**Product**
A palm-size folding quadcopter drone with a camera, sold by a consumer brand and made for it under contract.

**Who and why**
Beginners aged 14 and over want to fly indoors, see live pictures on a phone and pocket the drone afterwards. It is a cheap product, bought as a gift.

**Targets**
- 200,000 a year.
- Flying size, blades turning: within a 135 mm circle and 32 mm high.
- Folded: within 70 x 70 mm, blades turned by hand.
- Mass ready to fly: 35 g at most.
- Hover with video on: 0.11 h (6.6 minutes), at 3.7 V nominal and no more than 8 W.
- Full thrust at least 1.8 times the weight, guards fitted.
- Holds its height by itself; live 640 x 480 video over 2.4 GHz.
- Recharges within 90 minutes.

**Must fit**
- The brand's USB micro-B lead, 5 V.
- Its clip-on propeller guards, 2 g a set. Each rotor needs a 3 x 1 mm opening for a tongue 0.6 mm thick, entering from above.

**Use and abuse**
- Folds by hand. Arms stay put in flight and in a pocket, with no wires in sight.
- Flies again after a flat 1 m drop on a hard floor.
- Owners change propellers without special tools and can tell which goes where.
- Service staff can change motors and battery; owners cannot reach the battery by hand.

**Maker**
A toy and small-electronics contractor with toolmaking, plastics moulding, metal pressing and turning, die cutting, printing, circuit board assembly and packing, and the usual suppliers of motors, batteries, radio modules, fasteners, springs and castings.

The designer's answer:

Heights are above the ground, with the drone on its feet.

**1. What the brief asks of the lift**
I plan for 29 g, or 31 g with guards. Each rotor carries about 7.3 g in hover. Full thrust must reach 1.8 x 31 = 56 g, or 14 g a rotor. In flight an arm sees only thrust and motor torque; the 1 m drop (0.029 x 9.81 x 1 = 0.28 J) sizes the structure.

**2. Large propellers, driven directly**
- The propeller is 42 mm across. Ideal hover power rises as the diameter falls: at 33 mm each motor would draw about 0.45 x 42/33 = 0.57 A, and the flight would drop to some 5.3 minutes.
- A 6 x 15 mm brushed coreless motor needs about 0.28 mN m at 23,300 rpm in hover and is rated at 0.35, so no gears are needed. At full throttle I expect 34,000 rpm, 0.6 mN m for short spells, and 16 g of lift.
- Brushless motors would each need a three-phase drive. A brushed one needs a single MOSFET, which suits a cheap product.

**3. Four equal arms that fold the same way**
- Fold axes lie 23 mm from the centre and rotors 16 mm further out. Neighbouring rotors are 39 x √2 = 55 mm apart, which leaves 13 mm between discs.
- Rigid arms would measure 90 mm over opposite guard clips. Set diagonally in a square pack they would still reach 2 x (39 + 21)/√2 = 85 mm over the blades, against the 70 mm allowed.
- Folding arms in mirrored pairs puts two pods in one gap, with centres 6 mm apart; the pods are 9.4 mm across. So all four swing 100° anticlockwise, one into each gap. One arm mould serves all.

**4. A stacked body**
The cell lies lowest, then the flight board, then the video module under the crown. Cell and board side by side would need a body over 50 mm wide, against 39 mm here, and would push the hinges outward.

A frame carries the arms, cell and board. If shell and belly clamped the hinges between them, every cell change would loosen the arms. With the frame, the belly comes off alone.

**5. A hinge that its screw cannot pinch**
- The arm's barrel turns on a 6.1 mm journal on the frame and a second one under the shell's cap, with 0.15 mm play on diameter. It can rock about arctan(0.15/8) = 1° each way.
- The shell's boss lands on a shoulder inside the frame's post. The 1.4 x 5 mm screw clamps those two and leaves the barrel 0.15 mm free at each end.
- Part of the barrel wall is a spring finger. Its tooth drops into a notch on the shell's journal when open and follows a ramp when folded. I estimate at least 14 mN m to fold the arm; the motor's reaction is 0.6 mN m at full throttle.
- A key on the frame stops the arm at both ends, and a shoulder against the shell backs it when open.
- Thrust loads the hinge with 0.016 kg x 9.81 x 16 mm = 2.5 mN m.

**6. Wires through a moving joint**
Two 0.5 mm leads leave each motor's base, rise in a groove and run along the hollow arm under a pressed-in cover. They curve round the post between the two journals, on the side that unwinds in folding. The post stands before the shell is fitted, so the leads are laid in sight. Keyed plugs join them to the board.

Open vents would show the leads under each motor, so a 1.1 mm wall stands inside each vent, as high as the can's seat. A tool still reaches 0.6 mm under the can's rim to push it out.

**7. Power, and where it is tight**
- Hover takes 4 x 0.45 + 0.2 (video) + 0.04 (logic) = 2.04 A, or 7.5 W. A 0.25 Ah cell used to 90 % gives 0.225/2.04 = 0.11 h.
- Full throttle takes about 3.85 A. The cell can give 25 x 0.25 = 6.25 A; its four-pole plug is rated at 4 A. The controller reads a shunt and cuts the motors above that, or when a rotor is blocked.
- Charging at 0.25 A takes an hour plus the final taper.

**8. Pictures, heat and steady height**
- The camera looks out through a ring in the shell.
- The video module's 0.8 W passes through a soft pad to a 21 mm aluminium disc under the crown. This spreads the heat over some 330 mm² of plastic instead of the pad's 100 mm². Sixteen louvres let air out.
- Open-cell foam keeps rotor gusts off the barometer.

**9. Holding the cell in a drop**
Stopped in about 1 mm, the 7 g cell pulls with 0.007 x 9.81 x 1/0.001 = 69 N. It is taped under a bridge on the frame, and 1.1 mm ribs run from lug to lug on each side. A foam pad on the belly shares the load through four hooks. Their barbs are square and lap their ledges by 0.5 mm, so the belly opens only when a thin blade presses each hook through its slot.

**10. Making it at 200,000 a year**
- *Frame, shell, belly, arms and covers:* injection-moulded ABS, stiff and tough in walls of about 1 mm. Draft is mostly 0.5 to 1°, with 3° where mould halves shut on each other.
- *Arm:* two splits meet on its middle plane and a small slide forms the guard socket.
- *Shell:* one slide, for the camera ring.
- *Belly:* the slots beside the hooks let the mould form the barbs without slides.
- *Propellers:* injection-moulded PP, which bends in a strike. Two hands, and pips on the anticlockwise ones match dimples on their hinge caps.
- *Heat spreader:* stamped from adhesive-backed aluminium strip.
- *Pads, tape and film:* die cut.
- *Flight board:* 0.8 mm FR4, with parts on both faces.
- *Bought:* motors, cell, camera, video module, thermal pad, connectors, switch and screws.

**11. Assembly**
1. Populate and test the flight board; screw it to the frame.
2. Push each motor into its arm until the barbs close over it.
3. Lower the arms onto their posts, lay and plug the leads, press in the covers.
4. Fit camera, heat spreader, thermal pad and video module in the shell.
5. Plug in the video lead, lower the shell and drive four hinge screws from below.
6. Stick shield and tape to the cell, plug it in from below and press it up under the bridge.
7. Snap on the belly; press on the propellers.

For a cell change only the belly comes off. For a motor, the propeller, shell and arm cover come off, and the can is pushed out from below.

**12. Check against the brief**
- Flying size: met, 120 mm over the blades against 135, 28 mm high against 32.
- Folded size: met, about 62 mm square against 70, with the blades turned along the sides.
- Mass: met by estimate, 29 g against 35.
- Hover time: 6.6 minutes worked out with no margin, or 6.2 with guards; to be tested. If it falls short, the mass must come down or the cell must grow.
- Supply: 3.7 V; the 8 W limit isn't shown to be kept. I expect 7.5 W in hover, but guards make it (4 x 0.45 x 31/29 + 0.24) x 3.7 = 8.0 W, and the motor current is an estimate. It is to be measured; above 8 W, the mass or the propeller must change.
- Thrust: 64/31 = 2.1 times the weight expected; to be tested.
- Height hold and video: provided; to be tested.
- Recharge in 90 minutes: to be tested.
- USB lead: the socket's mouth lies about 1.1 mm inside the body, so how far the plug goes home is to be tested. The arm folded over the tail must be swung out first.
- Guards: opening met, 3 x 1 mm; grip to be tested.
- Folding: met in layout; detent force and wear to be tested.
- Hidden wires: met in layout, at the hinges, along the arms and at the pods, where walls inside the vents hide the leads. These walls also keep air from the motor's brush end, so its temperature is to be tested.
- 1 m drop: only the cell's pull is worked out; the load on feet, arms and hinges has to follow, and the whole is to be tested.
- Propeller change: the hands are marked; pulling off by hand to be tested.
- Service and battery access: met in layout; a blade is needed to open the belly.
- Volume: the processes suit it. Cost: not costed.

Trade-offs I accept, save where I name a change or a test, which stay open:
- The cell plug runs at 96 % of its rating at full throttle. A fresh cell stands at 4.2 V and may drive the current past 4 A, which would cut the motors in the air, so the controller holds the throttle back to 3.85 A. That is only 0.15 A short of the cut-out, so sudden climbs on a full cell are to be tested. If they trip it, the throttle limit must come down towards the 3.4 A or so that 14 g a rotor needs.
- Folded rotor discs overlap and no sensor blocks a start, so only the stall cut-out protects them. In a hand or pocket the blades could strike fingers or throw pieces, so before release the motors must be locked until all four arms are open. This need is missed: a sensor for each arm, its place beside the hinge and its wiring to the controller have to be worked out.
- The lens stands 0.3 mm proud of its ring and can be scratched in a pocket. The camera's seat must move inward by more than that, and the frame's front wall, only about 0.2 mm behind the camera, must be cut back to make room, with the view past the ring checked.
- Propeller bores and motor pads need closer limits than the other mouldings, and the pads need their own gauge.
- The video module may run some 40 K above the air when the drone stands still. No sum shows this yet: the heat's way out through the plastic crown has to be worked out, and module and crown measured. If either gets too hot, the video must pause on the ground.

The model doesn't yet include the motor lock.

design.py (build123d, millimetres) builds the pieces and their assembly, and ends with product, the parts list, where each made piece names the folder of its shop programs. Its other words: bodies: what moves as one, the first standing still; joins: how the copies of a body hold; joints: a tree, each at 0 in the pose drawn; holds_by: the pair that keeps a setting, or hand, or load; stops: copies that meet at the end of a range; followers: pushed along until they touch; cables: drawn only; order: each copy with the way it comes from, and how far; show: about six seconds of the product at work; limbs: a latch, tab or flap that bends as part of its piece; yearly: how many are made in a year; spec: the ratings, loads, sizes and flows of such a product; drives: what moves each axis; tools: tool points with their payload; balances: it walks, flies, swims or balances; tolerances: datums, sizes and fits that matter, by piece. Part 1 of 2:

FILE: design.py
"""Mini folding camera quadcopter. Heights are over the tips of the feet; shell, frame and belly have the nose along their +X."""
import math

from build123d import *


# Axes
NOSE = 225  # heading of the camera; the arms lie on the product's X and Y axes
HINGE_R = 23  # centre to each fold hinge
ARM = 16  # fold hinge to rotor
FOLD = 100  # all arms fold anticlockwise, one into each gap
ARM_ANGLES = (0, 90, 180, 270)
WALL = 1
DRAFT, SHUT_OFF = 1, 3  # lean of walls, and of faces on which the mould's halves meet

# Upper shell
SEAM_Z = 9.7
WAIST_Z, BODY_R, SIDE_R = 13.8, 19.6, 22
TOP_Z, DOME_Z, CROWN_R, SHOULDER_R = 23.5, 24.4, 53, 4  # the crown is a dome with a flat top
ROOM_R = 18.3  # inside, at the seam
CEILING_Z = 22.3  # flat for the heat spreader
LOUVRES, LOUVRE_R, LOUVRE = 16, 13.4, (4, 1.4)  # air leaves round the heat spreader; the charging lamp shows through one
DIMPLE_D, DIMPLE_DEPTH = 1.6, 0.3  # on the hinge caps whose rotors take the propellers with pips
CAMERA_Z, BEZEL_D, BEZEL_X, LENS_HOLE = 15.2, 7, 20.5, 4.8
CAMERA_SEAT_X = 17.8
USB_NOTCH, USB_NOTCH_Z = 8.4, 16  # at the rear, for a USB micro-B socket
LEVER_NOTCH, LEVER_NOTCH_Z = 6, 18.2  # room for a fingernail each side of the lever
TAIL_FLAT_X = 19.05  # lets a USB micro-B plug go home, 1.3 from the socket's mouth at most

# Fold hinge; angles are about its axis, anticlockwise from the open arm
LUG_D, LUG_TOP, LUG_NECK = 9.8, 11, 6.6  # lug and barrel flare downward as one cone
LUG_DISH_D, LUG_DISH = 7.4, 0.5
CAP_D, CAP_SHIFT, CAP_Z, CAP_TOP = 10.5, 0.3, 19.3, 20.8
GATEWAY = 7.3  # opening in the shell behind each barrel
END_PLAY = 0.15  # above and below the barrel
BARREL_D = 8.6
COLLAR_D, COLLAR_TOP, COLLAR_END_X = 10.2, 16, -1.2
LIP_END_X = -2.4  # the collar's lower lip, under the slot for the leads
BUTTRESS_Y = 5.5  # the folded arm's beam stops on it
LEAD_SLOT_Z, LEAD_SLOT_TOP = 14.7, 16.2
SHROUD_R, SHROUD_AT = 4.55, (-0.1, -0.15)  # inside of the shroud, clear of the lifted detent finger
STOP_ANGLE = 326  # a shoulder on the open arm meets the shroud's end squarely, and backs the key
KEY_START, KEY_END, KEY_TOP = 225, 265, 12.3  # key on the lug, flush with the barrel: the arm's stop at both ends
BARREL_BORE, JOURNAL_PLAY = 6.25, 0.15
POST_D, POST_TOP = 4.8, 17.1  # on the frame's journal; the leads are laid round it
SPIGOT_Z = 17.3  # the shell's upper journal, which is also the detent's cam
BOSS_D, BOSS_Z, BOSS_PLAY = 2.9, 15.4, 0.15  # the shell's screw boss, inside the post
FINGER_TIP, FINGER_T, FINGER_FILLET = 228, 0.9, 0.6  # the barrel's wall over the slot for the leads is the detent's finger; it tapers to its tip
TOOTH_ANGLE, TOOTH_R, TOOTH_FLANK, TOOTH_BACK, TOOTH_ROUND = 213, 2.6, 8, 22, 0.25  # its tooth: place, radius and angular widths
TOOTH_PRELOAD = 3.5  # degrees by which the tooth is drawn into the open notch's flank, so that it presses the arm on its stop
RAMP_ANGLE, RAMP_R = 50, 2.8  # the long ramp down to the folded position
HEAD_HOLE = 3
HEAD_SEAT_Z = 14.4

# Screws: TAPPING 1.4x5, and 1.4x3 for the video module
SCREW_D, SCREW_L, SHORT_SCREW_L, SCREW_HEAD_D, SCREW_HEAD_H = 1.4, 5, 3, 2.7, 1.16
PILOT_D, PILOT_DEPTH, CLEAR_D, TIP_ROOM = 1.1, 4.8, 1.7, 0.5

# Arm
BEAM_Z, BEAM_W, BEAM_ROOT_H, BEAM_TIP_H = 15.2, 4.6, 8, 6.8
BEAM_BLEND = 0.6  # into the pod
COVER_Z = 17.4  # seam of the cover over the leads
CHANNEL_W, CHANNEL_Z = 1.7, 12.9
GUSSET = 1.1  # from the beam's walls up the barrel, under the cap
STUD_X, STUD_D, STUD_H, STUD_GRIP = (6.9, 9.8), 2.5, 1.2, 0.09  # the cover's studs
COVER_PLAY = 0.15  # at each end
FOOT_D, FOOT_TIP_D = 2, 1.7
POD_D, POD_BASE_D, POD_BASE_Z, POD_CONE_Z = 9.4, 7.2, 4, 6
POD_FLOOR_Z = 5.2  # the floor is as thin as ABS fills
POD_SHOULDER_Z, NECK_Z, POD_TOP = 20.4, 21.2, 23
NECK_D = 8.1  # the neck's wall is as thin as ABS fills
VENT_W, VENT_TOP, VENT_FLOOR_W = 2.8, 9, 5.4
SCREEN_W, SCREEN_IN, SCREEN_OUT = 4.6, 1.3, 2.4  # a wall inside each vent hides the leads, and leaves the can's rim free to be pushed
WINDOW_W, WINDOW_H, WINDOW_Z = 1.7, 0.8, 21.6
CLIP_X, CLIP_Z, CLIP_TOP, BRIDGE_Z, CLIP_FLAT_X = 6, 13, 17.5, 16.2, 3.9  # socket of 3 x 1 for the tongue of a clip-on propeller guard
CLIP_W, CLIP_GAP, BRIDGE_T = 5.2, 3, 1.1  # its ribs and bridge are as thin as ABS fills
CATCH_Z, CATCH_H, CATCH_RISE, CLIP_RUN_OUT = 14.3, 1.6, 0.4, 2.5  # a tongue 0.6 thick rides over the catch, which drops into its eye
MOTOR_GRIP, MOTOR_SEAT = 0.02, 5.5  # interference and length of the seat that centres the can
JAW_GRIP, JAW_H = 0.14, 0.8  # a pad under each window, with which the split pod clamps the can
MOTOR_BARB, BARB_RAMP = 0.24, 32  # over each window; its ramp springs the split neck off the mould's core, and off a can that is pushed out
GROOVE_W, RISER_R, LEAD_BEND = 1.4, 3.3, 1.6  # way of the leads up the pod

# Coreless motor 6 x 15
MOTOR_D, MOTOR_L, MOTOR_SHAFT, MOTOR_E, MOTOR_NOSE = 6, 15, 0.8, 5, 2.2
MOTOR_Z = 22  # front face of the can

# Propeller
HUB_D, HUB_Z, HUB_TOP = 3.7, 23.4, 28
HUB_GRIP = 0.04  # on the motor's shaft
PIP_R, PIP_D, PIP_H = 5, 1.4, 0.3  # on top of the anticlockwise blades
BLADE_Z, PROP_PITCH, ROOT_SLOPE = 25.3, 22, 0.5
BLADE_EDGE = 0.45  # the blades are as thin as PP fills
BLADE = [  # radius, leading edge, trailing edge, thickness
    (1, 1.4, -1.4, 1.1), (3, 1.9, -2.1, 1), (6, 2.5, -3, 0.9), (9, 3, -3.7, 0.9), (12, 3.3, -4, 0.9), (15, 3.3, -3.8, 0.85),
    (17.5, 3, -3.1, 0.85), (19.2, 2.4, -2.3, 0.8), (20.3, 1.6, -1.4, 0.7), (21, 0.5, -0.3, 0.55)]

# Belly
BELLY_Z, BELLY_R, BILGE_R, BILGE_ANGLE = 3.2, 160, 7, 4.6
FLOOR_Z = 4.45  # flat for the cell's pad
NOTCH_X, NOTCH_W, NOTCH_Z = -9.8, 12.6, 6.3  # thumb notch at the rear
NOTCH_SLOPE = 30  # its front is a ramp, clear of the cell's end
NAIL_NOTCH = (7, 0.9)  # in the rim at the tail, to lift the belly while its hooks are pressed in
SCALLOP_D = 2.2  # in the rim, under each hinge
SLOT_OFFSET = 3  # the slots lie beside each arm's line, away from nose and tail
LAMP_SLOT_R, LAMP_SLOT = 13.1, (2.3, 0.9)
HOOK_SLOT = (1.2, 2.8)  # it lies just outside its hook, which passes the cell
MARK_R, MARK_SIZE, MARK_DEPTH = 14.5, 1.7, 0.3
HOOK_R, HOOK_T, HOOK_W, HOOK_BARB, HOOK_Z, HOOK_NOSE = 14.65, 1, 2, 0.6, 12, 1.7  # the barbs are square underneath; a blade through the slot frees each
HOOK_PLAY, BARB_ROOM, BARB_LAND = 0.1, 0.15, 0.5  # beside the ledge, over it, and the height of the barb's crest
RIM_LIP_T, RIM_LIP_H, RIM_PLAY = 0.9, 0.8, 0.2
RIM_LIPS = ((-17, 17), (58, 122), (238, 302))  # from and to, anticlockwise from the nose

# Frame
PLATE_R, PLATE_T = 17, 1.1
WEBS = ((19, 45), (135, 225), (315, 341))  # between the belly's lips the plate runs out to the shell, round the well's corners
SILL_TOP = 12.8
CELL_PLAY = 0.5
TRAY_L, LEDGE_REACH, ROOF_T, HOOK_WAY = 8.6, 3.5, 1, 5
BOARD_POST_Y, BOARD_POST_D = 14.3, 3.2
RIB_T, RIB_R, RIB_ROUND = 1.1, 15.6, 2.5  # a rib on each side, through the board's post and behind the hooks' ledges
PEG_X, PEG_Y, PEG_D, PILLAR_D = -14.7, 5.9, 1, 2

# Cell and electrics
CELL_L, CELL_W, CELL_T, CELL_X, CELL_Z = 25, 20, 7, 0.5, 5.95  # pouch cell 702025
GUARD_L, GUARD_W, GUARD_T = 2, 17, 3.6  # its protection board, behind the pouch
BOARD_Z, BOARD_T, BOARD_HALF = 15.7, 0.8, 14.8
BOARD_NOSE, BOARD_SIDE, BOARD_TAIL, BOARD_TAIL_W = 13.8, 16.6, 17.2, 10.2
BOARD_HOLE, PEG_HOLE = 1.7, 1.2
MOTOR_SOCKET_AT = (11.2, 1)
VIDEO_SOCKET_X, CELL_SOCKET_X, SWITCH_X, USB_X = 9.8, -7.4, -15, -14.7  # along the nose
BAROMETER_AT, AERIAL_AT = (-5.5, 5.5), (7.3, -13.3)
ACH_PITCH, ACH_H = 1.2, 1.4  # JST ACH
PLUG_GRIP = 0.06
SWITCH_TRAVEL, SWITCH_LEVER = 1.5, 2.5  # MSK-12C02
VIDEO_L, VIDEO_W, VIDEO_T, VIDEO_Z, SHIELD_H = 20, 16, 0.8, 19.2, 1.2
VIDEO_SCREWS = ((7, -4.2), (-7.3, 3.3))  # the module fits one way round
SPREADER_D, SPREADER_T, SPREADER_HOLE = 21, 0.3, 3.3
LENS_D, LENS_X, LENS_BULGE = 4.6, 20.8, 0.6  # a pod forced past its stop meets the ring before the lens
HOLDER, HOLDER_T = 6, 3  # the camera's square body
CELL_PAD, CELL_SHIELD, CELL_TAPE, THERMAL_PAD, PAD_CORNER = (10, 9, 2), (8.6, 15, 0.25), (8, 15, 0.4), (10, 10, 1), 1
BAROMETER_FOAM, BAROMETER_WINDOW, WINDOW_CORNER = (5, 5, 1), (2.9, 2.6), 0.5
RIBBON_CORES, RIBBON_T, RIBBON_X = 8, 0.4, 5.5  # the camera's ribbon, and the mouth of its connector
LEAD_D, CELL_LEAD_D = 0.5, 0.6  # AWG 30 and 28

BASE = (Align.CENTER, Align.CENTER, Align.MIN)
SLOPE = math.tan(math.radians(DRAFT))
RIM_R = BODY_R - SIDE_R + math.sqrt(SIDE_R ** 2 - (WAIST_Z - SEAM_Z) ** 2)
BARREL_Z, BARREL_TOP = LUG_TOP + END_PLAY, CAP_Z - END_PLAY
CELL_TOP, BOARD_TOP = CELL_Z + CELL_T, BOARD_Z + BOARD_T
TRAY_Z = CELL_TOP + CELL_TAPE[2]
WELL_FRONT, WELL_REAR = CELL_X + CELL_L / 2 + CELL_PLAY, CELL_X - CELL_L / 2 - GUARD_L - CELL_PLAY
JAW_D, JAW_TOP = MOTOR_D - JAW_GRIP, WINDOW_Z - WINDOW_H / 2
LEDGE_R, LEDGE_Z = HOOK_R + HOOK_PLAY, HOOK_Z - BARB_ROOM
FLARE = math.degrees(math.atan((LUG_D - BARREL_D) / 2 / (WAIST_Z - SEAM_Z)))


def polar(r, angle):
    return r * math.cos(math.radians(angle)), r * math.sin(math.radians(angle))


def block(x0, x1, y0, y1, z0, z1, taper=0):
    """A block between six faces; with taper, its sides lean in from z0."""
    with BuildPart() as part:
        with BuildSketch(Plane.XY.offset(z0)):
            with Locations(((x0 + x1) / 2, (y0 + y1) / 2)):
                Rectangle(abs(x1 - x0), abs(y1 - y0))
        extrude(amount=z1 - z0, taper=taper)
    return part.part


def pin(d, z0, z1, taper=0, at=(0, 0)):
    """An upright pin of diameter d at z0; with taper, it narrows toward z1."""
    with BuildPart() as part:
        with BuildSketch(Plane.XZ):
            Polygon((0, z0), (d / 2, z0), (d / 2 - abs(z1 - z0) * math.tan(math.radians(taper)), z1), (0, z1), align=None)
        revolve(axis=Axis.Z)
    return part.part.moved(Location(at))


def sector(r, start, end, z0, z1):
    """A slice of a disc about Z, from one angle to the other."""
    with BuildPart() as part:
        with BuildSketch(Plane.XY.offset(z0)):
            with BuildLine():
                CenterArc((0, 0), r, start, end - start)
                Polyline(polar(r, end), (0, 0), polar(r, start))
            make_face()
        extrude(amount=z1 - z0)
    return part.part


def running_d(z):
    """The barrel's bore less its play: both journals follow the bore's draft."""
    return BARREL_BORE - JOURNAL_PLAY + abs(z - LEAD_SLOT_Z) * SLOPE


def flare():
    return pin(LUG_D, SEAM_Z, WAIST_Z, FLARE)


def pilot_hole(mouth, floor, at=(0, 0)):
    """For a tapping screw that comes from below."""
    return pin(PILOT_D + 0.05, mouth, floor, DRAFT * 0.6, at) + pin(SCREW_D + 0.1, mouth, mouth + 0.4, 30, at)


HINGES = [Rot(0, 0, 45 + angle) * Pos(HINGE_R, 0, 0) for angle in ARM_ANGLES]
SLOT_LINES = [Rot(0, 0, 45 + angle) * Pos(0, side * SLOT_OFFSET, 0) for angle, side in zip(ARM_ANGLES, (1, -1, 1, -1))]


# ---------------------------------------------------------------- upper shell
def shell_skin():
    with BuildPart() as skin:
        with BuildSketch(Plane.XZ) as profile:
            with Locations((BODY_R - SIDE_R, WAIST_Z)):
                Circle(SIDE_R)
            with Locations((0, DOME_Z - CROWN_R)):
                Circle(CROWN_R, mode=Mode.INTERSECT)
            with Locations((0, SEAM_Z)):
                Rectangle(SIDE_R, TOP_Z - SEAM_Z, align=(Align.MIN, Align.MIN), mode=Mode.INTERSECT)
            fillet(profile.vertices().sort_by_distance((BODY_R, TOP_Z, 0))[0], SHOULDER_R)
            fillet(profile.vertices().group_by(Axis.Y)[-1].sort_by(Axis.X)[-1], 3 * SHOULDER_R)
        revolve(axis=Axis.Z)
    return skin.part


def shell_room(extra=0):
    with BuildPart() as room:
        with BuildSketch(Plane.XZ) as profile:
            r, low = ROOM_R + extra, SEAM_Z - 1
            Polygon((0, low), (r + SLOPE, low), (r - (TOP_Z - SEAM_Z) * SLOPE, TOP_Z), (0, TOP_Z), align=None)
            with Locations((0, DOME_Z - CROWN_R)):
                Circle(CROWN_R - WALL + extra, mode=Mode.INTERSECT)
            fillet(profile.vertices().sort_by_distance((BODY_R, TOP_Z, 0))[0], SHOULDER_R - WALL + extra)
            with Locations((0, CEILING_Z + extra)):
                Rectangle(2 * BODY_R, 2, align=(Align.CENTER, Align.MIN), mode=Mode.SUBTRACT)
        revolve(axis=Axis.Z)
    return room.part


def hinge_cap():
    """The upper lug with its neck and the shroud that hangs from it, before the barrel's room is cut."""
    with BuildPart() as cap:
        add(pin(CAP_D + 2 * (CAP_Z - WAIST_Z) * SLOPE, WAIST_Z, CAP_TOP, DRAFT, (0, -CAP_SHIFT)))
        fillet(cap.edges().group_by(Axis.Z)[-1], 0.4)
        add(block(-7, -1.5, -GATEWAY / 2 - WALL, GATEWAY / 2 + 0.7, WAIST_Z, CAP_TOP, DRAFT))
        add(block(-7, -2.9, 0, BUTTRESS_Y, WAIST_Z, COVER_Z, DRAFT))
    return cap.part


def folded(x, y):
    """Where a point of the arm lies when it is folded."""
    return tuple((Rot(0, 0, FOLD) * Pos(x, y)).position)[:2]


def swing_room():
    """The way of the arm's beam and collar under a cap; its sides lean in, and are the stops."""
    reach, flank = CAP_D / 2 + 1.2, BEAM_W / 2 + 0.2  # the buttress meets the beam at the top of its flank
    lip = [folded(LIP_END_X - 0.25, y) for y in (COLLAR_D / 2 - 0.3, 2)]
    buttress = [folded(x, flank) for x in (6.4, 4.8)]
    stop = [polar(r, STOP_ANGLE) for r in (3, reach + 1)]
    with BuildPart() as room:
        with BuildSketch(Plane.XY.offset(WAIST_Z)):
            Polygon((-7.5, lip[0][1]), *lip, *stop, (reach, buttress[0][1]), *buttress, (-3.95, GATEWAY / 2), (-7.5, GATEWAY / 2), align=None)
        extrude(amount=CAP_Z - WAIST_Z, taper=SHUT_OFF)
        fillet(room.edges().group_by(Axis.Z)[-1].sort_by_distance((*polar(CAP_D / 2, STOP_ANGLE), CAP_Z))[0], 1)
    return room.part


def barrel_room():
    """What the arm needs under a cap; the shroud is what it leaves."""
    with BuildPart() as room:
        add(pin(2 * SHROUD_R + (CAP_Z - WAIST_Z) * SLOPE, WAIST_Z, CAP_Z, DRAFT / 2, SHROUD_AT))
        fillet(room.edges().group_by(Axis.Z)[-1], 0.3)
        add(swing_room())
        add(block(-7.5, 0, -GATEWAY / 2 - 0.1, GATEWAY / 2 + 0.1, SEAM_Z - 1, WAIST_Z, DRAFT))
    return room.part


def tooth_outline(angle):
    """The detent's tooth: a steep flank toward the fold, and a long back."""
    root = BARREL_BORE / 2 + 0.2
    return polar(root, angle + TOOTH_FLANK), polar(TOOTH_R, angle), polar(root, angle - TOOTH_BACK)


def hinge_spigot():
    """Under the cap: the barrel's upper journal with the detent's notch and ramp, and the boss that the hinge screw draws into the post."""
    shut, crest = TOOTH_ANGLE + FOLD, running_d(CAP_Z) / 2
    with BuildPart() as spigot:
        add(pin(running_d(CAP_Z + 0.2), CAP_Z + 0.2, SPIGOT_Z, DRAFT / 2))
        chamfer(spigot.edges().group_by(Axis.Z)[0], 0.4)
        with BuildSketch(Plane.XY.offset(SPIGOT_Z)) as cam:
            flank, tip, back = tooth_outline(TOOTH_ANGLE - TOOTH_PRELOAD)
            Polygon(flank, polar(BARREL_D, TOOTH_ANGLE), back, tip, align=None)
            with BuildLine():
                ThreePointArc(polar(crest, shut - RAMP_ANGLE), polar((crest + RAMP_R) / 2, shut - RAMP_ANGLE / 2), polar(RAMP_R, shut + 4))
                Polyline(polar(RAMP_R, shut + 4), polar(crest, shut + TOOTH_FLANK + 4), polar(BARREL_D, shut - RAMP_ANGLE / 2), polar(crest, shut - RAMP_ANGLE))
            make_face()
        extrude(amount=CAP_Z - SPIGOT_Z, dir=(0, 0, 1), mode=Mode.SUBTRACT)
        add(pin(BOSS_D, SPIGOT_Z, BOSS_Z))
        chamfer(spigot.edges().group_by(Axis.Z)[0], 0.3)
    return spigot.part


def louvres():
    with BuildPart() as slots:
        with BuildSketch(Plane.XY.offset(TOP_Z)):
            with PolarLocations(LOUVRE_R, LOUVRES):
                SlotOverall(*LOUVRE)
        extrude(amount=CAP_TOP - 0.5 - TOP_Z, taper=SHUT_OFF)
    return slots.part


def tail_notch():
    with BuildPart() as notch:
        add(block(-BODY_R - 1, -ROOM_R + 2, -USB_NOTCH / 2 - 0.2, USB_NOTCH / 2 + 0.2, SEAM_Z - 1, USB_NOTCH_Z, SHUT_OFF))
        add(block(-BODY_R - 0.5, -ROOM_R + 1.5, -LEVER_NOTCH / 2, LEVER_NOTCH / 2, USB_NOTCH_Z, LEVER_NOTCH_Z, SHUT_OFF))
    return notch.part


def make_upper_shell():
    with BuildPart() as shell:
        add(shell_skin())
        with BuildSketch(Plane.YZ.offset(CAMERA_SEAT_X)):
            with Locations((0, CAMERA_Z)):
                Circle(BEZEL_D / 2)
        extrude(amount=BEZEL_X - CAMERA_SEAT_X, taper=DRAFT)
        fillet(shell.faces().filter_by(Axis.X).sort_by(Axis.X)[-1].edges(), 0.4)
        with Locations(*HINGES):
            add(hinge_cap())
        add(shell_room(), mode=Mode.SUBTRACT)
        with Locations(*HINGES):
            add(barrel_room(), mode=Mode.SUBTRACT)
            add(hinge_spigot())
            add(pilot_hole(BOSS_Z, HEAD_SEAT_Z + SCREW_L + TIP_ROOM), mode=Mode.SUBTRACT)
        with Locations(*HINGES[0::2]):
            add(pin(DIMPLE_D, CAP_TOP, CAP_TOP - DIMPLE_DEPTH, 45, (2.4, 0)), mode=Mode.SUBTRACT)
        for at in VIDEO_SCREWS:
            add(pin(BOSS_D, VIDEO_Z + VIDEO_T, CEILING_Z + 0.2, -DRAFT, at))
            add(pilot_hole(VIDEO_Z + VIDEO_T, VIDEO_Z + SHORT_SCREW_L + TIP_ROOM, at), mode=Mode.SUBTRACT)
        add(louvres(), mode=Mode.SUBTRACT)
        add(tail_notch(), mode=Mode.SUBTRACT)
        add(block(-BODY_R - 2, -TAIL_FLAT_X, -USB_NOTCH, USB_NOTCH, TOP_Z, WAIST_Z, DRAFT), mode=Mode.SUBTRACT)
        add(block(CAMERA_SEAT_X - 0.05, ROOM_R + 0.3, -HOLDER / 2 - 0.2, HOLDER / 2 + 0.2, CAMERA_Z + HOLDER / 2 + 1, CAMERA_Z - HOLDER / 2, DRAFT / 2))  # seat of the camera
        with BuildSketch(Plane.YZ.offset(CAMERA_SEAT_X - 1)):
            with Locations((0, CAMERA_Z)):
                Circle(LENS_HOLE / 2)
        extrude(amount=BEZEL_X - CAMERA_SEAT_X + 2, mode=Mode.SUBTRACT)
    return shell.part


# ---------------------------------------------------------------- frame
def cell_well():
    """The pouch with its play all round, and a narrower bay for its protection board."""
    ease = 2 * CELL_PLAY + 0.2
    with BuildPart() as well:
        with BuildSketch(Plane.XY.offset(SEAM_Z)):
            with Locations((CELL_X, 0)):
                RectangleRounded(CELL_L + ease, CELL_W + ease, 1)
            with Locations((CELL_X - GUARD_L, 0)):
                RectangleRounded(CELL_L + ease, GUARD_W + ease, 1)
        extrude(amount=TRAY_Z - SEAM_Z, taper=SHUT_OFF)
    return well.part


def lower_lug():
    """The lug with the barrel's journal and key, and the post that stands before the leads are laid."""
    with BuildPart() as lug:
        add(pin(running_d(LUG_TOP), LUG_TOP, LEAD_SLOT_Z, DRAFT / 2))
        chamfer(lug.edges().group_by(Axis.Z)[-1], 0.2)
        add(pin(POST_D, LEAD_SLOT_Z, POST_TOP))
        chamfer(lug.edges().group_by(Axis.Z)[-1], 0.2)
        add(flare() & (block(-LUG_D, LUG_D, -LUG_D, LUG_D, SEAM_Z, LUG_TOP) + sector(LUG_D, KEY_START, KEY_END, LUG_TOP, KEY_TOP)))
        add(block(PLATE_R - HINGE_R - 1.2, 0, -LUG_NECK / 2, LUG_NECK / 2, SEAM_Z, LUG_TOP, DRAFT))
        add(pin(LUG_DISH_D, SEAM_Z, SEAM_Z + LUG_DISH, 15), mode=Mode.SUBTRACT)
        add(pin(HEAD_HOLE + 0.05, SEAM_Z, HEAD_SEAT_Z, DRAFT * 0.6), mode=Mode.SUBTRACT)
        add(pin(CLEAR_D, HEAD_SEAT_Z, BOSS_Z), mode=Mode.SUBTRACT)
        add(pin(BOSS_D + BOSS_PLAY, BOSS_Z, POST_TOP), mode=Mode.SUBTRACT)
    return lug.part


def side_rib():
    """From lug to lug, past the hooks' windows: it carries cell, board and belly in a hard landing."""
    inner, outer = [[polar(r, 45), (r * math.sqrt(2) - y, y), (y - r * math.sqrt(2), y), polar(r, 135)]
                    for r, y in ((RIB_R, BOARD_POST_Y - RIB_T / 2), (RIB_R + RIB_T, BOARD_POST_Y + RIB_T / 2))]
    with BuildPart() as rib:
        with BuildSketch(Plane.XY.offset(SEAM_Z)) as plan:
            Polygon(*outer, *reversed(inner), align=None)
            fillet(plan.vertices().group_by(Axis.Y)[-1], RIB_ROUND)
        extrude(amount=TRAY_Z - SEAM_Z, taper=DRAFT / 2)
    return rib.part


def make_frame():
    side, front, roof = CELL_W / 2 + CELL_PLAY + WALL + 0.1, WELL_FRONT + WALL + 0.1, TRAY_Z + ROOF_T
    with BuildPart() as frame:
        add(pin(2 * PLATE_R, SEAM_Z, SEAM_Z + PLATE_T, DRAFT))
        for start, end in WEBS:
            add(sector(ROOM_R - RIM_PLAY, start, end, SEAM_Z, SEAM_Z + PLATE_T))
        with Locations(*HINGES):
            add(lower_lug())
        # cell tray: a bridge on two side walls, to which the cell is taped, and a front wall with a ledge
        add(block(-TRAY_L / 2, TRAY_L / 2, -side, side, SEAM_Z, roof, DRAFT))
        add(block(front - LEDGE_REACH - WALL, front, -TRAY_L / 2, TRAY_L / 2, SEAM_Z, roof, DRAFT))
        with Locations(*SLOT_LINES):  # windows and ledges for the belly's hooks
            add(block(LEDGE_R - 0.5, LEDGE_R + WALL, -HOOK_W / 2 - 0.2, HOOK_W / 2 + 0.2, SEAM_Z, LEDGE_Z))
            add(block(LAMP_SLOT_R - 2.3, LEDGE_R, -HOOK_W / 2 - 0.3, HOOK_W / 2 + 0.3, SEAM_Z, HOOK_Z), mode=Mode.SUBTRACT)
        with GridLocations(TRAY_L + HOOK_WAY, 2 * (CELL_W / 2 + CELL_PLAY), 2, 2):  # the windows open squarely into the cell's well
            add(block(-HOOK_WAY / 2 + 0.2, HOOK_WAY / 2 - 0.2, -WALL, WALL, SEAM_Z, HOOK_Z), mode=Mode.SUBTRACT)
        with PolarLocations(0, 2):
            add(side_rib())
        for y in (-1, 1):
            add(pin(BOARD_POST_D + 0.2, SEAM_Z, BOARD_Z, DRAFT, (0, y * BOARD_POST_Y)))
            add(block(-0.4, 0.4, y * (side - 0.5), y * (BOARD_POST_Y - 1), SEAM_Z, CELL_TOP, DRAFT / 2))
            add(pin(PILOT_D, BOARD_Z - PILOT_DEPTH, BOARD_Z, 0, (0, y * BOARD_POST_Y)), mode=Mode.SUBTRACT)
            add(pin(SCREW_D + 0.1, BOARD_Z, BOARD_Z - 0.4, 30, (0, y * BOARD_POST_Y)), mode=Mode.SUBTRACT)
            add(pin(PILLAR_D + 0.2, SEAM_Z, BOARD_Z, DRAFT, (PEG_X, y * PEG_Y)))
            add(block(PEG_X - PILLAR_D, PEG_X, y * PEG_Y - 0.5, y * PEG_Y + 0.5, SEAM_Z, roof, DRAFT / 2))
            add(pin(PEG_D, BOARD_Z, BOARD_TOP, 0, (PEG_X, y * PEG_Y)))
        chamfer(frame.edges().filter_by_position(Axis.Z, BOARD_TOP - 0.01, BOARD_TOP + 0.01).filter_by(GeomType.CIRCLE), 0.2)
        # the sill that closes the shell's notch under the charging socket
        with BuildPart() as sill:
            add(pin(2 * RIM_R, SEAM_Z, SILL_TOP, DRAFT))
            add(pin(2 * (RIM_R - WALL - 0.1), SEAM_Z + PLATE_T, BOARD_Z, -DRAFT), mode=Mode.SUBTRACT)
            add(block(-BODY_R, -PLATE_R + 1, -USB_NOTCH / 2 + 0.1, USB_NOTCH / 2 - 0.1, SEAM_Z, BOARD_Z, DRAFT), mode=Mode.INTERSECT)
        add(cell_well(), mode=Mode.SUBTRACT)
    return frame.part


# ---------------------------------------------------------------- belly
def belly_dish(wall=0):
    """The belly's skin, or what lies a wall inside it."""
    bottom = (0, BELLY_Z + BELLY_R)
    x, z = polar(BELLY_R - BILGE_R, BILGE_ANGLE - 90)
    rim = -math.degrees(math.asin((bottom[1] + z - SEAM_Z) / (BILGE_R - wall)))
    with BuildPart() as dish:
        with BuildSketch(Plane.XZ):
            with BuildLine():
                floor = CenterArc(bottom, BELLY_R - wall, -90, BILGE_ANGLE)
                bilge = CenterArc((x, bottom[1] + z), BILGE_R - wall, BILGE_ANGLE - 90, rim + 90 - BILGE_ANGLE)
                Polyline(bilge @ 1, (0, SEAM_Z), floor @ 0)
            make_face()
        revolve(axis=Axis.Z)
    return dish.part


def thumb_notch(wall=0):
    """The notch, or what lies within a wall of it."""
    slope, low, top = math.radians(NOTCH_SLOPE), BELLY_Z - 1, NOTCH_Z + wall
    ramp = lambda z: (NOTCH_X + wall / math.sin(slope) - (z - BELLY_Z - NOTCH_X ** 2 / (2 * BELLY_R)) / math.tan(slope), z)
    with BuildPart() as notch:
        with BuildSketch(Plane.XZ) as side:
            Polygon((-BODY_R - 1, low), ramp(low), ramp(top), (-BODY_R - 1, top), align=None)
            fillet(side.vertices().sort_by_distance((*ramp(top), 0))[0], 1 + wall)
        extrude(amount=NOTCH_W, both=True)
        add(block(-BODY_R - 1, 0, -NOTCH_W / 2 - wall - 0.2, NOTCH_W / 2 + wall + 0.2, BELLY_Z, top + 1, SHUT_OFF), mode=Mode.INTERSECT)
    return notch.part


def belly_room(wall=WALL):
    with BuildPart() as room:
        add(belly_dish(wall))
        add(pin(2 * BODY_R, 0, FLOOR_Z - WALL + wall), mode=Mode.SUBTRACT)
        add(thumb_notch(wall), mode=Mode.SUBTRACT)
    return room.part


def rim_notches():
    with BuildPart() as notches:
        with BuildSketch(Plane.YZ.offset(-BODY_R)):
            with Locations((0, SEAM_Z)):
                RectangleRounded(NAIL_NOTCH[0], 2 * NAIL_NOTCH[1], 0.6)
        extrude(amount=3)
        with Locations(*[hinge * Pos(RIM_R - HINGE_R - WALL / 2, 0, SEAM_Z + 0.2) for hinge in HINGES]):
            Cylinder(SCALLOP_D / 2, 2 * WALL, rotation=(0, 90, 0))
    return notches.part


def hook_room(top):
    """The width of a hook and of the slot beside it, through which its barb is moulded."""
    with BuildPart() as room:
        with BuildSketch(Plane.XY.offset(BELLY_Z)):
            with Locations((HOOK_R + HOOK_SLOT[0], 0)):
                RectangleRounded(3 * HOOK_SLOT[0], HOOK_SLOT[1], 0.6, align=(Align.MAX, Align.CENTER))
        extrude(amount=top - BELLY_Z, taper=SHUT_OFF)
    return room.part


def hook_slot(top):
    return hook_room(top) & block(HOOK_R, BODY_R, -HOOK_W, HOOK_W, BELLY_Z, top)


def belly_hook():
    back, tip, root, top = HOOK_R - HOOK_T, HOOK_R + HOOK_BARB, FLOOR_Z, HOOK_Z + HOOK_NOSE
    with BuildPart() as hook:
        with BuildSketch(Plane.XZ):
            Polygon((back - 0.1, root), (HOOK_R, root), (HOOK_R, HOOK_Z), (tip, HOOK_Z), (tip, HOOK_Z + BARB_LAND), (HOOK_R - 0.3, top), (back, top), align=None)
        extrude(amount=HOOK_W, both=True)
        add(hook_room(top), mode=Mode.INTERSECT)
    return hook.part


def make_belly():
    lip = ROOM_R - RIM_PLAY
    with BuildPart() as belly:
        add(belly_dish())
        add(belly_room(), mode=Mode.SUBTRACT)
        for start, end in RIM_LIPS:  # stepped lip, between the frame's lugs
            with BuildSketch(Plane.XZ.rotated((0, 0, start))):
                Polygon((lip - RIM_LIP_T, SEAM_Z - 2.8), (lip, SEAM_Z - 1.2), (lip + 0.3, SEAM_Z), (lip, SEAM_Z), (lip, SEAM_Z + RIM_LIP_H - 0.3),
                        (lip - 0.3, SEAM_Z + RIM_LIP_H), (lip - RIM_LIP_T + 0.06, SEAM_Z + RIM_LIP_H), align=None)
            add(revolve(axis=Axis.Z, revolution_arc=end - start, mode=Mode.PRIVATE) & pin(2 * BODY_R, SEAM_Z - 3, WAIST_Z))
        add(thumb_notch(), mode=Mode.SUBTRACT)
        add(rim_notches(), mode=Mode.SUBTRACT)
        with Locations(*SLOT_LINES):
            add(belly_hook())
            add(hook_slot(SEAM_Z), mode=Mode.SUBTRACT)
        with BuildSketch(Plane.XY.offset(BELLY_Z)):
            with Locations(*[line * Pos(LAMP_SLOT_R, 0) for line in SLOT_LINES]):
                SlotOverall(*LAMP_SLOT, rotation=90)
        extrude(amount=NOTCH_Z - BELLY_Z, mode=Mode.SUBTRACT)
        with BuildSketch(Plane.XY.offset(BELLY_Z)):
            with PolarLocations(MARK_R, 4, 45):
                Polygon((-MARK_SIZE / 3, -MARK_SIZE / 2), (MARK_SIZE / 3, 0), (-MARK_SIZE / 3, MARK_SIZE / 2), align=None)
        marks = extrude(amount=NOTCH_Z - BELLY_Z, mode=Mode.PRIVATE)
        add(marks - belly_dish(MARK_DEPTH), mode=Mode.SUBTRACT)
    return belly.part


# ---------------------------------------------------------------- arm
def beam():
    with BuildPart() as bar:
        for x, height in ((BARREL_BORE / 2 - 1, BEAM_ROOT_H), (ARM - MOTOR_D / 2 + 0.5, BEAM_TIP_H)):
            with BuildSketch(Plane.YZ.offset(x)):
                with Locations((0, BEAM_Z)):
                    SlotOverall(height, BEAM_W, rotation=90)
        loft()
    return bar.part


def blended_beam():
    with BuildPart() as bar:
        add(beam())
        add(pin(POD_D, VENT_TOP, POD_SHOULDER_Z, 0, (ARM, 0)))
        fillet(bar.edges(Select.NEW), BEAM_BLEND)
    return bar.part


def gusset(play=0):
    return pin(BARREL_D + 2 * (GUSSET + play), COVER_Z, COVER_Z + GUSSET + play, 45)


def pod():
    """The motor pod with its foot and guard clip, about the rotor's axis."""
    with BuildPart() as part:
        with BuildSketch(Plane.XZ) as profile:
            Polygon((0, 0), (FOOT_TIP_D / 2, 0), (FOOT_D / 2, POD_BASE_Z), (POD_BASE_D / 2, POD_BASE_Z + 0.1), (POD_D / 2, POD_CONE_Z), (POD_D / 2, POD_SHOULDER_Z),
                    (NECK_D / 2, NECK_Z), (NECK_D / 2, POD_TOP), (0, POD_TOP), align=None)
            for corner, radius in (((FOOT_TIP_D / 2, 0), 0.75), ((FOOT_D / 2, POD_BASE_Z), 0.3), ((POD_D / 2, POD_SHOULDER_Z), 1)):
                fillet(profile.vertices().sort_by_distance((*corner, 0))[0], radius)
        revolve(axis=Axis.Z)
        add(block(CLIP_FLAT_X, POD_D, -CLIP_W, CLIP_W, BRIDGE_Z, POD_TOP), mode=Mode.SUBTRACT)
        with BuildSketch(Plane.XZ) as rib:
            Polygon((MOTOR_D / 2 + 0.5, CLIP_Z), (CLIP_X, CLIP_Z), (CLIP_X, CLIP_TOP), (CLIP_X - BRIDGE_T, CLIP_TOP), (CLIP_X - BRIDGE_T, BRIDGE_Z),
                    (MOTOR_D / 2 + 0.5, BRIDGE_Z), align=None)
            fillet(rib.vertices().group_by(Axis.X)[-1] + rib.vertices().group_by(Axis.Y)[-1].sort_by(Axis.X)[:1], 0.3)
        extrude(amount=CLIP_W / 2, both=True)
        with BuildSketch(Plane.XZ):  # the tongue's way between the ribs, over the catch
            crest, out = CLIP_FLAT_X + CATCH_RISE, CLIP_Z - CLIP_RUN_OUT
            Polygon((POD_D, out), (POD_D, BRIDGE_Z), (CLIP_FLAT_X, BRIDGE_Z), (CLIP_FLAT_X, CATCH_Z + CATCH_H), (crest, CATCH_Z + CATCH_H / 3), (crest, CATCH_Z),
                    (CLIP_FLAT_X, CATCH_Z), (CLIP_FLAT_X, CLIP_Z), (POD_D / 2 + 0.1, out), align=None)
        extrude(amount=CLIP_GAP / 2, both=True, mode=Mode.SUBTRACT)
    return part.part


def lower_bore():
    """The hollows that are open downward: the bearing on the frame's journal, and the way of its key."""
    foot = (running_d(BARREL_Z) + JOURNAL_PLAY) / 2
    with BuildPart() as bore:
        with BuildSketch(Plane.XZ):
            Polygon((0, BARREL_Z), (foot + 0.3, BARREL_Z), (foot, BARREL_Z + 0.3), (BARREL_BORE / 2, LEAD_SLOT_Z), (0, LEAD_SLOT_Z), align=None)
        revolve(axis=Axis.Z)
        add(sector(LUG_D, KEY_START - FOLD, KEY_END, BARREL_Z, KEY_TOP + 2 * END_PLAY) & flare())
    return bore.part


def arm_bores(top=POD_TOP + 1):
    """The hollows that are open upward: the barrel's upper bore, lead channel, motor seat and the groove between them."""
    seat, ledge, floor = (MOTOR_D - MOTOR_GRIP) / 2, MOTOR_Z - MOTOR_L, POD_FLOOR_Z
    mouth = seat + (POD_TOP - ledge - MOTOR_SEAT) * SLOPE * 0.6
    groove = ARM - RISER_R - 0.3
    with BuildPart() as bores:
        with BuildSketch(Plane.XZ):
            rim = (running_d(BARREL_TOP) + JOURNAL_PLAY) / 2
            Polygon((0, LEAD_SLOT_Z), (BARREL_BORE / 2, LEAD_SLOT_Z), (rim, BARREL_TOP - 0.2), (rim + 0.2, BARREL_TOP), (rim + 0.2, top), (0, top), align=None)
        revolve(axis=Axis.Z)
        with BuildSketch(Plane.XZ):
            with Locations((ARM, 0)):
                Polygon((0, floor), (seat - 0.55, floor), (seat - 0.5, ledge), (seat, ledge), (seat, ledge + MOTOR_SEAT),
                        (mouth, POD_TOP - 0.3), (mouth + 0.15, POD_TOP), (mouth + 0.15, top), (0, top), align=None)
        revolve(axis=Axis((ARM, 0, 0), (0, 0, 1)))
        for start, bed in ((2, LEAD_SLOT_Z), (BARREL_D / 2 + GUSSET, CHANNEL_Z)):  # the channel steps up, and the barrel's lower half stays a closed ring
            with BuildSketch(Plane.YZ.offset(start)) as channel:
                wall = [(CHANNEL_W / 2 + (z - CHANNEL_Z) * SLOPE * 0.6, z) for z in (bed, top)]
                Polygon(*wall, *[(-y, z) for y, z in reversed(wall)], align=None)
                fillet(channel.vertices().group_by(Axis.Y)[0], 0.7)
            extrude(amount=ARM - POD_D / 2 - start)
        for x in STUD_X:
            add(pin(STUD_D - STUD_GRIP, COVER_Z - STUD_H - 0.1, top, 0, (x, 0)))
        with BuildSketch(Plane.XZ) as way:
            Polygon((groove, floor), (ARM - 1, floor), (ARM - 1, top), (groove - 1.5, top), (groove - 1.5, CHANNEL_Z + 1), (groove - 0.1, CHANNEL_Z + 1), align=None)
            fillet(way.vertices().sort_by_distance((groove, floor, 0))[0], LEAD_BEND + 0.3)
        slit = extrude(amount=GROOVE_W, both=True, mode=Mode.PRIVATE)
        add(slit & block(groove - 3, ARM + 1, -GROOVE_W / 2 - 0.15, GROOVE_W / 2 + 0.15, top, floor, DRAFT / 2))
    return bores.part


def motor_catch():
    """A rib that carries the motor's seat up to the window, the pad on it that grips the can, and the barb over the can's face."""
    seat, under = (MOTOR_D - MOTOR_GRIP) / 2, WINDOW_Z + WINDOW_H / 2
    tip, back, foot = seat - MOTOR_BARB, MOTOR_D / 2 + 0.5, MOTOR_Z - MOTOR_L + MOTOR_SEAT
    crest = under + MOTOR_BARB / math.tan(math.radians(BARB_RAMP))
    with BuildPart() as catch:
        with BuildSketch(Plane.YZ):
            Polygon((seat, foot), (back, foot), (back, POD_TOP), (seat + 0.15, POD_TOP), (tip, crest + 0.1), (tip, crest), (seat, under), align=None)
        extrude(amount=WINDOW_W / 2 - 0.2, both=True)
        with BuildSketch(Plane.YZ):
            Polygon((back, JAW_TOP), (JAW_D / 2, JAW_TOP), (JAW_D / 2, JAW_TOP - JAW_H), (back, JAW_TOP - 3 * JAW_H), align=None)
        add(revolve(axis=Axis.Z, mode=Mode.PRIVATE) & block(0.2 - WINDOW_W / 2, WINDOW_W / 2 - 0.2, 0, back, foot, POD_TOP))
    return catch.part


def detent_finger():
    """It stands free over the slot for the leads, which are laid in through the gap at its tip."""
    inner, outer = BARREL_BORE / 2, BARREL_D / 2
    root = math.degrees(math.acos(COLLAR_END_X / outer))
    with BuildPart() as finger:
        with BuildSketch(Plane.XY.offset(LEAD_SLOT_TOP)):
            with BuildLine():
                arc = ThreePointArc(polar(outer, root), polar(inner + FINGER_T + 0.1, 180), polar(inner + FINGER_T, FINGER_TIP))
                Polyline(arc @ 1, (COLLAR_END_X, polar(-COLLAR_END_X / abs(math.cos(math.radians(FINGER_TIP))), FINGER_TIP)[1]), arc @ 0)
            make_face()
        extrude(amount=BARREL_TOP - LEAD_SLOT_TOP, dir=(0, 0, 1))
        with BuildSketch(Plane.XZ):  # fillet under its root
            with Locations((COLLAR_END_X - FINGER_FILLET, LEAD_SLOT_TOP - FINGER_FILLET)):
                Rectangle(FINGER_FILLET, FINGER_FILLET, align=Align.MIN)
                Circle(FINGER_FILLET, mode=Mode.SUBTRACT)
        add(extrude(amount=-outer, mode=Mode.PRIVATE) & pin(BARREL_D - 0.2, WAIST_Z, CAP_Z))
    return finger.part


def detent_tooth():
    with BuildPart() as tooth:
        with BuildSketch(Plane.XY.offset(LEAD_SLOT_TOP)) as plan:
            flank, tip, back = tooth_outline(TOOTH_ANGLE)
            Polygon(flank, tip, back, polar(BARREL_BORE / 2 + 0.5, TOOTH_ANGLE - TOOTH_FLANK), align=None)
            fillet(plan.vertices().sort_by_distance((*tip, 0))[0], TOOTH_ROUND)
        extrude(amount=BARREL_TOP - LEAD_SLOT_TOP, dir=(0, 0, 1))
        add(pin(2 * TOOTH_R + 0.9, BARREL_TOP, BARREL_TOP - 0.6, 40), mode=Mode.SUBTRACT)  # lead-in for the spigot
    return tooth.part


def make_arm():
    with BuildPart() as arm:
        add(flare() & block(-LUG_D, LUG_D, -LUG_D, LUG_D, BARREL_Z, WAIST_Z))
        add(pin(BARREL_D, WAIST_Z, BARREL_TOP))
        chamfer(arm.edges().group_by(Axis.Z)[-1], 0.15)
        add(pin(COLLAR_D, WAIST_Z, COLLAR_TOP) & block(LIP_END_X, COLLAR_D, 0, COLLAR_D, 0, CAP_Z))
        add(block(-COLLAR_D, COLLAR_END_X, -COLLAR_D, COLLAR_D, LEAD_SLOT_Z, CAP_Z), mode=Mode.SUBTRACT)
        add(detent_finger())
        add(blended_beam() & (block(0, ARM - MOTOR_D / 2, -BEAM_W, BEAM_W, 0, COVER_Z) + gusset()))
        add(pin(CAP_D, WAIST_Z, COVER_Z, 0, (0, -CAP_SHIFT)) & swing_room() & block(2, ARM, -BEAM_W, 0, WAIST_Z, COVER_Z))  # shoulder of the open stop
        with Locations((ARM, 0, 0)):
            add(pod())
        add(arm_bores(), mode=Mode.SUBTRACT)
        add(lower_bore(), mode=Mode.SUBTRACT)
        add(detent_tooth())
        with Locations(Pos(ARM, 0), Pos(ARM, 0) * Rot(0, 0, 180)):
            add(motor_catch())
        for side in (-1, 1):
            with BuildSketch(Plane.XZ.offset(side * 1.5)) as vent:
                with Locations((ARM, POD_FLOOR_Z)):
                    Rectangle(VENT_W, VENT_TOP - POD_FLOOR_Z, align=(Align.CENTER, Align.MIN))
                fillet(vent.vertices().group_by(Axis.Y)[-1], 0.4)
                with Locations((ARM, WINDOW_Z)):
                    RectangleRounded(WINDOW_W, WINDOW_H, 0.2)
            extrude(amount=side * POD_D / 2, mode=Mode.SUBTRACT)
            add(block(ARM - VENT_W / 2, ARM + VENT_W / 2, side * VENT_FLOOR_W / 2, side * POD_D, POD_BASE_Z - 1, POD_CONE_Z), mode=Mode.SUBTRACT)
        for side in (-1, 1):  # screens, once both vents are cut
            add(block(ARM - SCREEN_W / 2, ARM + SCREEN_W / 2, side * SCREEN_IN, side * SCREEN_OUT, POD_FLOOR_Z - 0.2, MOTOR_Z - MOTOR_L, DRAFT))
    return arm.part


def make_arm_cover():
    with BuildPart() as cover:
        add(beam() & block(0, ARM, -BEAM_W, BEAM_W, COVER_Z, CAP_Z))
        for x in STUD_X:
            add(pin(STUD_D, COVER_Z - STUD_H, COVER_Z, 0, (x, 0)))
        chamfer(cover.edges().group_by(Axis.Z)[0], 0.3)
        add(pin(BARREL_D + GUSSET, WAIST_Z, CAP_TOP), mode=Mode.SUBTRACT)
        add(gusset(COVER_PLAY), mode=Mode.SUBTRACT)
        add(pin(POD_D + 2 * COVER_PLAY, WAIST_Z, CAP_TOP, 0, (ARM, 0)), mode=Mode.SUBTRACT)
    return cover.part


# ---------------------------------------------------------------- propellers
def blade_slope(r):
    return min(ROOT_SLOPE, PROP_PITCH / (2 * math.pi * r))

def propeller(hand):
    """Two flat-bottomed blades on a plain hub; hand 1 turns anticlockwise seen from above, -1 clockwise."""
    with BuildPart() as blade:
        for r, lead, trail, thick in BLADE:
            under = lambda y, up=0: (hand * y, BLADE_Z - BLADE_EDGE / 2 + y * blade_slope(r) + up)
            with BuildSketch(Plane.YZ.offset(r)):
                with BuildLine():
                    Polyline(under(trail, BLADE_EDGE), under(trail), under(lead), under(lead, BLADE_EDGE))
                    ThreePointArc(under(lead, BLADE_EDGE), under((lead + trail) / 2, thick), under(trail, BLADE_EDGE))
                make_face()
        loft()
    with BuildPart() as prop:
        add(pin(HUB_D, HUB_Z, BLADE_Z, -DRAFT))
        add(pin(HUB_D + 2 * (BLADE_Z - HUB_Z) * SLOPE, BLADE_Z, HUB_TOP, DRAFT))
        fillet(prop.edges().group_by(Axis.Z)[-1], 0.5)
        with PolarLocations(0, 2):
            add(blade.part)
            if hand > 0:
                add(pin(PIP_D, BLADE_Z + 0.2, BLADE_Z + BLADE_EDGE + 0.2 + PIP_H, 15, (PIP_R, 0)))
        add(pin(MOTOR_SHAFT - HUB_GRIP, HUB_Z, MOTOR_Z + MOTOR_E), mode=Mode.SUBTRACT)
        add(pin(MOTOR_SHAFT + 0.6, HUB_Z, HUB_Z + 0.4, 45), mode=Mode.SUBTRACT)
    return prop.part


def make_propeller_cw():
    return propeller(-1)


def make_propeller_ccw():
    return propeller(1)


# ---------------------------------------------------------------- flight board and pads
def along_nose(x, y=0):
    """A place given along and across the nose, in the axes of the arms and of the flight board."""
    return (Rot(0, 0, NOSE) * Pos(x, y)).position.X, (Rot(0, 0, NOSE) * Pos(x, y)).position.Y


def board_outline():
    """A square between the hinges, with its corners clipped and a tongue at the tail."""
    edge = BOARD_HALF * math.sqrt(2)
    half = [(BOARD_NOSE, edge - BOARD_NOSE), (edge - BOARD_SIDE, BOARD_SIDE), (BOARD_SIDE - edge, BOARD_SIDE),
            (PEG_X + 0.9, edge + PEG_X + 0.9), (PEG_X - 1.2, PEG_Y + 1.1), (-BOARD_TAIL, BOARD_TAIL_W / 2)]
    return [along_nose(x, y) for x, y in half + [(x, -y) for x, y in reversed(half)]]


BOARD_SCREWS = [along_nose(0, side * BOARD_POST_Y) for side in (-1, 1)]
BOARD_PEGS = [along_nose(PEG_X, side * PEG_Y) for side in (-1, 1)]


def make_flight_board():
    with BuildPart() as board:
        with BuildSketch():
            Polygon(*board_outline(), align=None)
            with Locations(*BOARD_SCREWS):
                Circle(BOARD_HOLE / 2, mode=Mode.SUBTRACT)
            with Locations(*BOARD_PEGS):
                Circle(PEG_HOLE / 2, mode=Mode.SUBTRACT)
        extrude(amount=BOARD_T)
    return board.part


def pad(length, width, thickness, window=None):
    with BuildPart() as part:
        with BuildSketch():
            RectangleRounded(length, width, PAD_CORNER)
            if window:
                RectangleRounded(*window, WINDOW_CORNER, mode=Mode.SUBTRACT)
        extrude(amount=thickness)
    return part.part


def make_cell_pad():
    return pad(*CELL_PAD)


def make_cell_shield():
    return pad(*CELL_SHIELD)


def make_cell_tape():
    """Adhesive on both faces: the frame carries the cell, and the belly's hooks share it in a hard landing."""
    return pad(*CELL_TAPE)


def make_heat_spreader():
    """Self-adhesive; it passes the video module's 0.8 W to the crown."""
    with BuildPart() as plate:
        with BuildSketch():
            Circle(SPREADER_D / 2)
            with Locations(*VIDEO_SCREWS):
                Circle(SPREADER_HOLE / 2, mode=Mode.SUBTRACT)
        extrude(amount=SPREADER_T)
    return plate.part


def make_barometer_collar():
    """Adhesive on both faces; it carries the open-cell foam that keeps light and rotor wash off the barometer."""
    return pad(*BAROMETER_FOAM, BAROMETER_WINDOW)


def make_barometer_foam():
    return pad(*BAROMETER_FOAM)


# ---------------------------------------------------------------- bought parts
def make_motor_can():
    with BuildPart() as can:
        with Locations((0, 0, -MOTOR_L / 2)):
            Cylinder(MOTOR_D / 2, MOTOR_L)
        fillet(can.edges().group_by(Axis.Z)[-1], 0.15)
        with Locations((0, 0, 0.2)):
            Cylinder(MOTOR_NOSE / 2, 0.6)  # front bush
        with Locations((0, 0, -MOTOR_L)):
            Cylinder(MOTOR_D / 2 - 0.5, 0.8, mode=Mode.SUBTRACT)  # the brush cap lies inside the rim
        with PolarLocations(MOTOR_D * 0.3, 3, 90):
            Hole(0.35, 0.6)
        with Locations((0, 0, 0.5)):
            Hole(MOTOR_SHAFT / 2 + 0.03, MOTOR_L - 1.5)
    return can.part


def make_motor_shaft():
    with BuildPart() as shaft:
        with Locations((0, 0, MOTOR_E)):
            Cylinder(MOTOR_SHAFT / 2, MOTOR_E + MOTOR_L - 3, align=(Align.CENTER, Align.CENTER, Align.MAX))
        chamfer(shaft.edges().group_by(Axis.Z)[-1], 0.1)
    return shaft.part


def make_screw(length=SCREW_L):
    with BuildPart() as screw:
        with BuildSketch(Plane.XZ):
            Polygon((0, -length), (0.15, -length), (SCREW_D / 2, 0.8 * SCREW_D - length), (SCREW_D / 2, 0), (SCREW_HEAD_D / 2, 0),
                    (SCREW_HEAD_D / 2, SCREW_HEAD_H), (0, SCREW_HEAD_H), align=None)
        revolve(axis=Axis.Z)
        fillet(screw.edges().group_by(Axis.Z)[-1], 0.5)
        with Locations((0, 0, SCREW_HEAD_H)):
            Box(1.5, 0.35, 1.2, mode=Mode.SUBTRACT)
            Box(0.35, 1.5, 1.2, mode=Mode.SUBTRACT)
    return screw.part


def make_video_screw():
    return make_screw(SHORT_SCREW_L)


def make_cell():
    with BuildPart() as cell:
        Box(CELL_L, CELL_W, CELL_T, align=BASE)
        fillet(cell.edges().filter_by(Axis.X), 2)
        fillet([edge for face in cell.faces().filter_by(Axis.X) for edge in face.edges()], 1)
        with Locations((-(CELL_L + GUARD_L) / 2, 0, CELL_T / 2)):
            Box(GUARD_L, GUARD_W, GUARD_T)  # protection board under tape
        fillet(cell.faces().sort_by(Axis.X)[0].edges(), 0.5)
    return cell.part


def ach_plug(poles, grip=0):
    """JST ACH plug as it lies in its socket: the leads leave toward -Y, and two unlike ribs, one on each side, key it."""
    half = poles * ACH_PITCH / 2 + 0.2 + grip / 2
    with BuildPart() as plug:
        add(block(-half, half, -2.3, 1.4, 0.3, ACH_H))
        add(block(half, half + 0.3, -1.2, -0.2, 0.3, ACH_H))
        add(block(-half - 0.3, -half, 0.2, 0.8, 0.3, ACH_H))
    return plug.part


def ach_socket(poles):
    half = poles * ACH_PITCH / 2 + 0.9
    with BuildPart() as socket:
        add(block(-half, half, -2.3, 2, 0, ACH_H))
        add(ach_plug(poles), mode=Mode.SUBTRACT)
    return socket.part


def make_motor_socket():
    return ach_socket(2)


def make_motor_plug():
    return ach_plug(2, PLUG_GRIP)


def make_video_socket():
    return ach_socket(3)


def make_video_plug():
    return ach_plug(3, PLUG_GRIP)


def make_cell_socket():
    return ach_socket(4)


def make_cell_plug():
    return ach_plug(4, PLUG_GRIP)


def make_charging_socket():
    """USB micro-B receptacle, mouth toward -Y."""
    with BuildPart() as usb:
        with BuildSketch(Plane.XZ.offset(-1.65)):
            Polygon((-2.7, 0), (2.7, 0), (3.75, 1), (3.75, 2.45), (-3.75, 2.45), (-3.75, 1), align=None)
        extrude(amount=5)
        with BuildSketch(Plane.XZ.offset(-0.3)):
            Polygon((-2.6, 0.3), (2.6, 0.3), (3.45, 1.1), (3.45, 2.15), (-3.45, 2.15), (-3.45, 1.1), align=None)
            with Locations((0, 1.55)):
                Rectangle(5, 0.6, mode=Mode.SUBTRACT)
        extrude(amount=4, mode=Mode.SUBTRACT)
    return usb.part


def make_switch_body():
    with BuildPart() as body:
        add(block(-3.35, 3.35, -1.6, 1, 0, 1.4))
        add(block(-0.65 - SWITCH_TRAVEL / 2, 0.65 + SWITCH_TRAVEL / 2, -1.6, 0.4, 0.2, 1.2), mode=Mode.SUBTRACT)
    return body.part


def make_switch_lever():
    with BuildPart() as lever:
        add(block(-0.65, 0.65, -1.6 - SWITCH_LEVER, 0.35, 0.23, 1.17))
        chamfer(lever.edges().filter_by(Axis.Z).group_by(Axis.Y)[0], 0.2)
    return lever.part


def make_video_module():
    with BuildPart() as module:
        with BuildSketch():
            RectangleRounded(VIDEO_L, VIDEO_W, 1.5)
            with Locations(*VIDEO_SCREWS):
                Circle(CLEAR_D / 2, mode=Mode.SUBTRACT)
        extrude(amount=VIDEO_T)
        add(block(-5.25, 5, -5.5, 5.5, VIDEO_T, VIDEO_T + SHIELD_H))  # screened WiFi radio
        add(block(RIBBON_X - 3, RIBBON_X, -2.6, 2.6, -1, 0))  # the ribbon's connector faces the shell's open side
        add(block(-5, 1, -3, 3, -0.8, 0))  # image processor
        add(block(-2, 2, 4, 7, -0.7, 0))  # memory
        add(block(-8.5, -6, -6.5, -4.5, -0.6, 0))  # crystal
    return module.part


def make_thermal_pad():
    """Gap filler of 3 W/m K between the radio's screen and the heat spreader, squeezed by a fifth."""
    return pad(*THERMAL_PAD)


def make_camera():
    """Fixed-focus module; it looks along +X from its seat."""
    with BuildPart() as camera:
        with BuildSketch(Plane.XY):
            with BuildLine():
                front = LENS_X - CAMERA_SEAT_X
                Polyline((front, 0), (0, 0), (0, LENS_D / 2), (front - LENS_BULGE, LENS_D / 2))
                TangentArc((front, 0), (front - LENS_BULGE, LENS_D / 2), tangent=(0, 1))
            make_face()
        revolve(axis=Axis.X)
        add(block(-HOLDER_T, 0, -HOLDER / 2, HOLDER / 2, -HOLDER / 2, HOLDER / 2))
    return camera.part


# ---------------------------------------------------------------- places
BODY = Rot(0, 0, NOSE)
ARMS = [Rot(0, 0, angle) * Pos(HINGE_R, 0, 0) for angle in ARM_ANGLES]
MOTORS = [arm * Pos(ARM, 0, MOTOR_Z) for arm in ARMS]
PROPS = [arm * Pos(ARM, 0, 0) * Rot(0, 0, 90) for arm in ARMS]
MOTOR_SOCKETS = [Rot(0, 0, angle) * Pos(*MOTOR_SOCKET_AT, BOARD_TOP) for angle in ARM_ANGLES]
VIDEO_SOCKET = BODY * Pos(VIDEO_SOCKET_X, 0, BOARD_TOP) * Rot(0, 0, -90)
SWITCH = BODY * Pos(SWITCH_X, 0, BOARD_TOP) * Rot(0, 0, -90)
USB = BODY * Pos(USB_X, 0, BOARD_Z) * Rot(0, 0, -90) * Rot(0, 180, 0)
CELL_SOCKET = BODY * Pos(CELL_SOCKET_X, 0, BOARD_Z) * Rot(0, 0, -90) * Rot(0, 180, 0)
